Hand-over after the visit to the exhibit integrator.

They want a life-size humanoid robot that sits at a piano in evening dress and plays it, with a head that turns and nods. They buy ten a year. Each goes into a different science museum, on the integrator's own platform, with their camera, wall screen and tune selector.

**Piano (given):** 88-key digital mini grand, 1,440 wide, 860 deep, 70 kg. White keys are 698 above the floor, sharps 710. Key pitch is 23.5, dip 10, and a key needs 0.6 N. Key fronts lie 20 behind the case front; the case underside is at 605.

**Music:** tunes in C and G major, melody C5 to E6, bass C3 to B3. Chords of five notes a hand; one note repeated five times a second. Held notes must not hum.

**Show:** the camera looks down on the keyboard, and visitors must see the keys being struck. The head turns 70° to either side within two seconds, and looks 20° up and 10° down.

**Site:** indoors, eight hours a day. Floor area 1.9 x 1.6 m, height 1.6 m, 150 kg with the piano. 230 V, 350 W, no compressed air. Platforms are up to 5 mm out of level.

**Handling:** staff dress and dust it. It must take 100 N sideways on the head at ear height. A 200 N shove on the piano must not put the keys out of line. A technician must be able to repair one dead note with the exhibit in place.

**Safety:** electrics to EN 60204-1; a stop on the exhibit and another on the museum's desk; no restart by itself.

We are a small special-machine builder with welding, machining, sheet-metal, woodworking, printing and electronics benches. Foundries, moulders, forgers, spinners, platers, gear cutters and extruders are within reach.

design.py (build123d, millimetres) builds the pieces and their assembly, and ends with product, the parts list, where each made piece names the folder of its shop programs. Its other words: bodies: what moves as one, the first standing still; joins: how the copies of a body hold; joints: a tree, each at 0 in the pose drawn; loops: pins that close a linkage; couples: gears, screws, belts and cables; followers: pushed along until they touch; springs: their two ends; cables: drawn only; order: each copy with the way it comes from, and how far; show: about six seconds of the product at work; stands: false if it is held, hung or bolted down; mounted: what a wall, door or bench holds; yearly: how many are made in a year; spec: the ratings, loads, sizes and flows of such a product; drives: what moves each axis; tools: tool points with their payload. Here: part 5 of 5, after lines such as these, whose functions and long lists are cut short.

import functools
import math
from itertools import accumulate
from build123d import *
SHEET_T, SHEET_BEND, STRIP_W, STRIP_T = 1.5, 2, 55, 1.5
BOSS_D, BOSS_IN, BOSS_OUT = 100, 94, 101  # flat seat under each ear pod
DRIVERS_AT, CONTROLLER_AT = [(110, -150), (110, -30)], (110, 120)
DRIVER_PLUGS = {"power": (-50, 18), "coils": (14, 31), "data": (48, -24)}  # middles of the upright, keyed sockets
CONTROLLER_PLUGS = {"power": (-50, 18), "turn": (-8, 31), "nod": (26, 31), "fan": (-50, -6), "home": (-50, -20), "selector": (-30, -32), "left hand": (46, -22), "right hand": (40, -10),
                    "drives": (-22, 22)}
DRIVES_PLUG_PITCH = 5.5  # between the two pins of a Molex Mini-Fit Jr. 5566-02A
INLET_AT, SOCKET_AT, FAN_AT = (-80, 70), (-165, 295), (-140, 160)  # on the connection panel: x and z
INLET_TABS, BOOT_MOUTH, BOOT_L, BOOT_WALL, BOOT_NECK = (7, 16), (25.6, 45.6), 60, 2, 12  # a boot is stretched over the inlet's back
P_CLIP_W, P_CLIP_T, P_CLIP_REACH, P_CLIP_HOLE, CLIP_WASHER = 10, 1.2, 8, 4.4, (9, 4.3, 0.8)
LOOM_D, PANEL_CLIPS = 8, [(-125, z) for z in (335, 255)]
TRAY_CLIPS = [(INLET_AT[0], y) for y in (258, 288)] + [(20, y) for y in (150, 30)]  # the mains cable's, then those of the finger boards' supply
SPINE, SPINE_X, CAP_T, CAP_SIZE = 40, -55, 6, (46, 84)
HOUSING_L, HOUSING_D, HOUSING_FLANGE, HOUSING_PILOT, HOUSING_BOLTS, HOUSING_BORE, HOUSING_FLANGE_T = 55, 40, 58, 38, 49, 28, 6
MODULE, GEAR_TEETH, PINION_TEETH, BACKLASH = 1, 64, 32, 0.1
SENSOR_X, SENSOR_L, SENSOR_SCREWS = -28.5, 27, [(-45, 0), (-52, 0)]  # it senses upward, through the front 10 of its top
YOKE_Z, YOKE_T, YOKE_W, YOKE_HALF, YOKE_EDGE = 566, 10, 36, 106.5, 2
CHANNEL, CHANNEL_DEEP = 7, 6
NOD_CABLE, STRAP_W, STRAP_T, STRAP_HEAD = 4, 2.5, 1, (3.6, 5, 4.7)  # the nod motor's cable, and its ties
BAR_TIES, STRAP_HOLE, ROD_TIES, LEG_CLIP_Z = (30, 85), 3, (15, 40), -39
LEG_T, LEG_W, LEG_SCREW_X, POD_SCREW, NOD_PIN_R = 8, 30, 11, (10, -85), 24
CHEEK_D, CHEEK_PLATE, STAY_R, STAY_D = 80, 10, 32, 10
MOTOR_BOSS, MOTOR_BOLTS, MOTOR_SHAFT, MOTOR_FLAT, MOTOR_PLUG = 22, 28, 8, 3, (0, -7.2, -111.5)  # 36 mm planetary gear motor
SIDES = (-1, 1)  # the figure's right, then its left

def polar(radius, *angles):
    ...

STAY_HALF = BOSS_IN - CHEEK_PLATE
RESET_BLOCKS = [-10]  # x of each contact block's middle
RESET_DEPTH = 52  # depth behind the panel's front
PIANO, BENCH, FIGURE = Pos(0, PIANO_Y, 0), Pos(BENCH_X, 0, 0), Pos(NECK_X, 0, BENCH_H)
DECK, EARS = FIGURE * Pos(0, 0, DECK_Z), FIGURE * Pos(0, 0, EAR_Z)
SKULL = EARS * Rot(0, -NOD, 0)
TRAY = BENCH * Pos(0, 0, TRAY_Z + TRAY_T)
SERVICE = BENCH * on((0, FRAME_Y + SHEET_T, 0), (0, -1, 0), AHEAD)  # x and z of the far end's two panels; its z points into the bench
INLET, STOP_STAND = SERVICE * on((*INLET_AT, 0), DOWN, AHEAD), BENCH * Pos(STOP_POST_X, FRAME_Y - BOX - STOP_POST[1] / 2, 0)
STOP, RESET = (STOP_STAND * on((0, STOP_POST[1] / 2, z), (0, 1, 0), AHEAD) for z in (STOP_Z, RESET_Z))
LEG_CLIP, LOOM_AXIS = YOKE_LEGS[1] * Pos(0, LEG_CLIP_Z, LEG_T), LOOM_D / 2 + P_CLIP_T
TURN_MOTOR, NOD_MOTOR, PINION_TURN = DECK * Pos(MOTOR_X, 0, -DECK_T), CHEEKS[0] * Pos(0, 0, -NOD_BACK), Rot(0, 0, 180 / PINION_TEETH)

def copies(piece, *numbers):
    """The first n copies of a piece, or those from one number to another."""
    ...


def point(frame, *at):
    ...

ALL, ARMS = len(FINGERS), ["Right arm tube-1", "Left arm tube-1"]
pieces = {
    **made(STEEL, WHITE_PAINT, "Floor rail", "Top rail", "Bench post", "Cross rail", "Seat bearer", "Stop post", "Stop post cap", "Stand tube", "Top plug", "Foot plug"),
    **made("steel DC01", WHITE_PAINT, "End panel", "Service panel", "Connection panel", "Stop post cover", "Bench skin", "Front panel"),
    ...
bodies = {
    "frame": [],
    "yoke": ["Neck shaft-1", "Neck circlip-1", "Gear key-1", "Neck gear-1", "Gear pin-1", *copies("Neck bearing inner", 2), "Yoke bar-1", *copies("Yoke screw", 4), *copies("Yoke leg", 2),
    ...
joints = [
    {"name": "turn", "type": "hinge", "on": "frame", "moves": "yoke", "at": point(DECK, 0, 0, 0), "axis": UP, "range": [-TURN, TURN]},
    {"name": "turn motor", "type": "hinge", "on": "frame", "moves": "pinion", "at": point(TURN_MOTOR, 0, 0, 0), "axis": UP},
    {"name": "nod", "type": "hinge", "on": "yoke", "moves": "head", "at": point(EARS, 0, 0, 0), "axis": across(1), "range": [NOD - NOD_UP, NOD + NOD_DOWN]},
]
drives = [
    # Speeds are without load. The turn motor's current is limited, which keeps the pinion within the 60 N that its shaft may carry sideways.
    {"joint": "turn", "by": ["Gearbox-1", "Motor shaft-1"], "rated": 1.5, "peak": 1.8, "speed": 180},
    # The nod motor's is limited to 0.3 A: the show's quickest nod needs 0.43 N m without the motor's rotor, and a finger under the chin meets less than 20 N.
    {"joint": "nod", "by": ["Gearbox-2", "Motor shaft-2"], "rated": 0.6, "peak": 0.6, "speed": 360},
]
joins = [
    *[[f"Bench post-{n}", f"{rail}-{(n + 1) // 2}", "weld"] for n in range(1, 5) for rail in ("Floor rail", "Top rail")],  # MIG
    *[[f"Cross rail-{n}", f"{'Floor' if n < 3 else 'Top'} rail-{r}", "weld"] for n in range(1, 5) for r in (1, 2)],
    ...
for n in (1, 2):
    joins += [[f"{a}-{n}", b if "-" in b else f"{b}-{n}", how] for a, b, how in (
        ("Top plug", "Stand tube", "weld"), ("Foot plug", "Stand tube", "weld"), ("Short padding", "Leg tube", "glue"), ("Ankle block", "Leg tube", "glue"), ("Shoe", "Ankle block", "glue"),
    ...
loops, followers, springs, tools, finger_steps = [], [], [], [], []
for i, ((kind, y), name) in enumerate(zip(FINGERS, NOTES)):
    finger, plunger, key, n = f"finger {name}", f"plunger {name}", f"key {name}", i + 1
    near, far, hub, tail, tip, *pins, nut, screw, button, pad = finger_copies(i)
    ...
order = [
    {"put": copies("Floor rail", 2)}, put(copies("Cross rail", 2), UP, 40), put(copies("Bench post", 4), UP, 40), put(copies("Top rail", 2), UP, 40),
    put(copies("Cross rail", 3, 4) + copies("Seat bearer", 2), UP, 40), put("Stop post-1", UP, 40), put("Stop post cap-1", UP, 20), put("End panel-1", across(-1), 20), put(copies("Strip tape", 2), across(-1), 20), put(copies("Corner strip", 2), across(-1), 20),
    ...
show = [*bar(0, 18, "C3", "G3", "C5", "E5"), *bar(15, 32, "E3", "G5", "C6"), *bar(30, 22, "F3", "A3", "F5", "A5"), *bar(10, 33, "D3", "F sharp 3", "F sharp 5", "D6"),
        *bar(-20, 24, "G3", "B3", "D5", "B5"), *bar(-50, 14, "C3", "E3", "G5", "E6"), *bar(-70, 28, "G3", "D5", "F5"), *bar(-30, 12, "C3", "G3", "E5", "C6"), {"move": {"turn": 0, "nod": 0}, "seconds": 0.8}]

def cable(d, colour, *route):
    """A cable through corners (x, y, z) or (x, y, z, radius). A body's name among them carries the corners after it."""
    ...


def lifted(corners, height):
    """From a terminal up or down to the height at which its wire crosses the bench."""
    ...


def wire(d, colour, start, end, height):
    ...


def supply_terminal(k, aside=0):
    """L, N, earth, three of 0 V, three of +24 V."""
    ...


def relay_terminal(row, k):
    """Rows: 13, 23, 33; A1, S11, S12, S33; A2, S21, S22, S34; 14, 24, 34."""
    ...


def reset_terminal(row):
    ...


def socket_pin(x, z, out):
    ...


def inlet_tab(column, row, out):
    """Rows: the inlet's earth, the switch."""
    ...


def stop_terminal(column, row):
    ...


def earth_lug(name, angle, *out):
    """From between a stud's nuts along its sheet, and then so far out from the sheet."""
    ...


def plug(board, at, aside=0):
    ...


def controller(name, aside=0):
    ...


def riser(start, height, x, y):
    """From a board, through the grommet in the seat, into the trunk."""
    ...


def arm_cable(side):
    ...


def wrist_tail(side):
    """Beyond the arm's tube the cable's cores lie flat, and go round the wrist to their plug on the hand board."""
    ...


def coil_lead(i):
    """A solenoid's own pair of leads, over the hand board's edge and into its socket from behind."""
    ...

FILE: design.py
def nod_cable():
    """Tied in the yoke bar and clipped to the leg, it runs free through the axle and in a loop behind the motor to its ties on the lower rod. Its six cores go on to the plug."""
    in_yoke, on_leg = YOKE_Z + YOKE_T - CHANNEL_DEEP + NOD_CABLE / 2, YOKE_HALF + LEG_T + NOD_CABLE / 2
    in_clip, inside, on_rod = on_leg + P_CLIP_T, STAY_HALF - 11, -(STAY_D + NOD_CABLE) / 2
    stripped = ROD_TIES[1] + 8
    cores = zip(("red", "black", "yellow", "green", "blue", "white"), range(-5, 6, 2), polar(1.25, 180, 120, 240, 60, 300, 0))  # colour, place in the JST PH plug, place in the sheath
    up_leg = [point(EARS, 0, y, z) for y, z in ((on_leg, LEG_CLIP_Z - 18), (in_clip, LEG_CLIP_Z - 7), (in_clip, LEG_CLIP_Z + 8), (in_clip + 6, 0), (BOSS_IN, 0))]
    loop = [point(SKULL, *at) for at in ((0, inside, 0), (-44, inside, 24), (-52, -10, 0), (on_rod, -10, -STAY_R), (on_rod, stripped, -STAY_R))]
    return [cable(NOD_CABLE, "grey", *riser(controller("nod"), 380, 0, 0), "yoke", point(DECK, 0, 0, -HOUSING_L - 10), point(DECK, 0, -2.5, 40), point(FIGURE, 0, -2.5, in_yoke),
                  point(FIGURE, 0, on_leg, in_yoke), *up_leg, "head", *loop),
            *[cable(1.2, colour, "head", point(SKULL, on_rod + u, stripped, w - STAY_R), point(SKULL, on_rod + x - STAY_D / 2, inside + 4, w - STAY_R), point(SKULL, x, inside + 4, MOTOR_PLUG[1]),
                    point(NOD_MOTOR, x, *MOTOR_PLUG[1:])) for colour, x, (u, w) in cores]]


def mains_cable():
    """Sheathed from inside the inlet's boot, through two clips, to the supply. Its bare cores there are too short to reach a +24 V terminal."""
    (x, near), (_, far) = TRAY_CLIPS[:2]
    in_boot = lambda aside, deep: point(INLET, aside, INLET_TABS[1], -deep)
    on_plate = lambda aside, y: point(TRAY, x + aside, y, LOOM_AXIS)
    cores = [core for k, (side, colour) in enumerate(((1, "brown"), (-1, "blue"))) for terminal in supply_terminal(k)[:1] for core in (
        cable(2.6, colour, *inlet_tab(side, 1, 38), in_boot(1.4 * side, BOOT_L - 11), in_boot(1.4 * side, BOOT_L - 4)),
        cable(2.6, colour, on_plate(1.4 * side, near - 12), on_plate(1.4 * side, near - 19), (terminal[0], terminal[1] + 14, terminal[2]), terminal))]
    return [cable(LOOM_D, "black", in_boot(0, BOOT_L - 4), in_boot(0, BOOT_L + 35), on_plate(0, far + 22), on_plate(0, near - 12)), *cores]


def in_loom(lane, z):
    """One of six places round the loom on the connection panel, or with None its middle."""
    x, deep = (0, 0) if lane is None else polar(LOOM_D / 2 - 1, 60 * lane)[0]
    return point(SERVICE, PANEL_CLIPS[0][0] + x, z + deep, SHEET_T + LOOM_AXIS + deep)


def off_panel(lane, terminal, drop=22):
    """From under the loom's lower clip across to a terminal."""
    x, y, z = in_loom(lane, PANEL_CLIPS[1][1] - drop)
    return [(x, y, z), (x, y - 60, z), *lifted(terminal, z)[::-1]]


def down_post(x, deep, lane, height):
    """Down through the stop post, so far behind its front, and across to the loom on the connection panel."""
    onto = in_loom(lane, height)
    return [(*point(STOP, x, 0, -deep)[:2], onto[2]), onto]


def safety_wires(k, row):
    """One channel: relay, stop button, the socket for the visitors' stop and back to the relay; and one of the reset button's wires."""
    top, (stop, link, reset) = PANEL_CLIPS[0][1] + 16, ((2, 3, 5), (1, 4, 0))[k > 0]
    over_stop = point(STOP, 5 * k, -36, -62)
    under_reset = point(RESET, RESET_BLOCKS[0] - 4 * k, 34, -RESET_DEPTH - 25)
    by_socket = lambda up: [*socket_pin(4 * k, 2.5 * up, 30 - 4 * k), in_loom(link, SOCKET_AT[1] + 16 * up)]
    return [cable(2, "yellow", *stop_terminal(k, -1), over_stop, *down_post(5 * k, 62, stop, top), *off_panel(stop, relay_terminal(row, 1))),
            cable(2, "yellow", *stop_terminal(k, 1), *down_post(5 * k, 39, link, top + 28 + 4 * k), *by_socket(1)[::-1]),
            cable(2, "yellow", *by_socket(-1), *off_panel(link, relay_terminal(row, 2))),
            cable(2, "yellow", *reset_terminal(k), under_reset, *down_post(-14.5 - 2.5 * k, RESET_DEPTH + 25, reset, top + 12 - 4 * k), *off_panel(reset, relay_terminal(row, 3), 30))]


def finger_feed(colour, start, height, k, side):
    """One pole of a finger board's supply, through the two clips in the middle of the mounting plate."""
    (x, first), end = TRAY_CLIPS[2], plug(*POWER_PLUGS[k], 2 * side)
    x, y, z = point(TRAY, x + 1.5 * side, first + 50 - 15 * k, LOOM_AXIS + 3 * k - 1.5)
    return cable(3, colour, *lifted(start, height), (x, y, height), (x, y, z), *lifted([(x, end[0][1] + 18 * side, z)], 84 - 4 * side), *lifted(end, 84 - 4 * side)[::-1])


CABLE_BEND = 3.2
POWER_PLUGS = [(DRIVERS_AT[0], DRIVER_PLUGS["power"]), (DRIVERS_AT[1], DRIVER_PLUGS["power"]), (CONTROLLER_AT, CONTROLLER_PLUGS["power"])]

# Rails
#   230 V, 2 A: booted inlet with a T 4 A fuse and a two-pole switch; a sheathed cable, H05VV-F 2 x 1.5, in clips of its own; the power supply's covered terminals.
#   Earth goes first to the stud on the connection panel, and on to the skin, the mounting plate, the front panel, the supply and its 0 V, so all low voltage is PELV.
#   The service panel carries nothing electric, and no wire holds it; toothed washers under its four screws bond it. The stop post's cover is bonded likewise.
#   24 V, 14.6 A, always on: power supply to the safety relay and the controller board (fused 4 A), which so keeps its encoder counts through a stop.
#   24 V for the drives, through the safety relay: contacts 13-14 and 23-24 to the finger boards (fused 7.5 A each), 33-34 to the controller's two motor bridges.
#   The boards' three supply plugs are JST VH with one pin-out; the lead to contact 33-34 has the only Mini-Fit Jr. plug, so it can't be swapped with them.
#   All wires ahead of these fuses are AWG 16, 105 C, the largest that these plugs' contacts take, and bear the supply's current limit.
#   5 V, 0.5 A: a regulator on each board, for its logic, the encoders and the tune selector.
#   The bench's mains cord, the piano's own, and the desk's stop with its cable and plug are not drawn
# Loads and inputs
#   19 solenoids, 1 A each, six to a hand at most: a PWM channel, a MOSFET and a 1.25 A fuse each on the finger board of their hand; arm cable of 16 x AWG 24
#   (four are +24 V) with a 2 x 8 JST PHD plug at each end; hand board, which joins the four and has a socket for each solenoid's plug.
#   A note is struck for 40 ms at full current, and held at 45% of it: 4.9 W, of the 6 W that the coil bears for good.
#   The hold is chopped at 97 kHz, far above hearing.
#   Each finger board switches all its coils off 50 ms after the controller's last beat; each coil's thermal fuse guards against a shorted MOSFET.
#   Turn motor, limited to 0.4 A, and nod motor, limited to 0.3 A: a DRV8871 each on the controller board; one six-core cable each, with the encoder's four wires.
#   The nod motor's cable hangs free for 380 under the hollow neck shaft and twists there. The nod's 40 degrees spread over the 280 between leg clip and head ties.
#   The skull comes off to reach that motor's plug. Neither motor has a brake.
#   All cables are threaded with their plugs on, end first: the arms' (18 x 5) pass 16 mm tubes and grommets, the nod motor's (14 x 4.5) the 12 mm bores.
#   Home sensor, 24 V NPN: controller board, three cores; the turn axis goes toward the vane's edge. The nod axis is homed gently against its stop.
#   Stop button: one contact in each channel of the safety relay, and in series with them, through the selector's socket, those of the stop on the visitors' desk.
#   A stop or a mains failure takes all power off motors and solenoids, and the springs lift the fingers. Power returns only when the reset button
#   is pressed and let go; the controller senses the drives' rail, and then waits for a tune to be chosen.
#   Fan, 0.1 A, and the visitors' tune selector (outside, on its socket): controller board. Finger boards: five data wires each from the controller board.
cables = [
    *mains_cable(),
    cable(2.6, "green", *inlet_tab(1, -1, 75 + SHEET_T), *earth_lug("panel", -90, 75)[::-1]),
    wire(2.6, "green", earth_lug("panel", -135, 110), earth_lug("plate", 180), 130),
    wire(2.6, "green", earth_lug("panel", 90, 45), earth_lug("skin", -90), 430),
    cable(2.6, "green", *earth_lug("plate", -50, 21), supply_terminal(3, 3)[0]),  # earths 0 V
    wire(2.6, "green", earth_lug("plate", 90), earth_lug("front", -90, 80), 260),  # long enough to set the panel aside
    wire(2.6, "green", earth_lug("plate", 0), supply_terminal(2), 85),
    *[finger_feed("black", supply_terminal(3 + k), 100 + 7 * k, k, 1) for k in range(2)],
    wire(3, "black", supply_terminal(5), plug(*POWER_PLUGS[2], 2), 114),
    *[wire(3, "red", supply_terminal(6 + k), relay_terminal("in", k), 178 + 7 * k) for k in range(2)],
    *[finger_feed("red", relay_terminal("out", k), 178 + 7 * k, k, -1) for k in range(2)],
    wire(3, "red", supply_terminal(8), plug(*POWER_PLUGS[2], -2), 122),
    *[wire(3, "red", controller("drives", side * DRIVES_PLUG_PITCH / 2), relay_terminal(row, 2), 192) for row, side in zip(("in", "out"), SIDES)],
    wire(3, "red", supply_terminal(8, 3), relay_terminal("first", 0), 165),
    wire(3, "black", supply_terminal(5, 3), relay_terminal("second", 0), 225),
    *safety_wires(-1, "first"), *safety_wires(1, "second"),
    wire(2.5, "black", [point(SERVICE, FAN_AT[0], FAN_AT[1] + 40, 4)], controller("fan"), 215),
    cable(4, "grey", *socket_pin(0, 0, 65), point(SERVICE, PANEL_CLIPS[1][0], SOCKET_AT[1], 65), in_loom(None, SOCKET_AT[1] - 18), *off_panel(None, controller("selector"), 50)),
    *[wire(4, "grey", controller(hand), plug(board, DRIVER_PLUGS["data"]), 90 + 25 * k) for k, (hand, board) in enumerate(zip(("left hand", "right hand"), DRIVERS_AT[::-1]))],
    *map(arm_cable, SIDES),
    *map(wrist_tail, SIDES),
    *map(coil_lead, range(ALL)),
    cable(4, "grey", *riser(controller("turn"), 340, 6.5, 0), point(TURN_MOTOR * Pos(MOTOR_PLUG), 0, 0, -90), point(TURN_MOTOR, *MOTOR_PLUG)),
    cable(3, "black", *riser(controller("home"), 360, -6.5, 0), point(FIGURE, SPINE_X + 35, 34, 200), point(DECK, SPINE_X - 32, 34, -50), point(DECK, SPINE_X - 32, 0, 3), point(DECK, SENSOR_X - SENSOR_L, 0, 3)),
    *nod_cable(),
]

product = {
    "name": "Seated robot pianist",
    "yearly": 10,
    "pieces": pieces,
    "bodies": bodies,
    "joins": joins,
    "joints": joints,
    "loops": loops,
    "couples": [{"follows": "turn motor", "drive": "turn", "ratio": -GEAR_TEETH / PINION_TEETH, "between": ["Pinion-1", "Neck gear-1"]}],
    "followers": followers,
    "springs": springs,
    "drives": drives,
    "tools": tools,
    "cables": cables,
    "order": order,
    "show": show,
    "stands": False,
    "mounted": [*copies("Floor rail", 2), *copies("Screw foot", 2), *copies("Floor bracket", 2)],  # screwed to the platform; the screws belong to it
    "spec": {"grams": 131000, "volts": 230, "watts": 350},
}
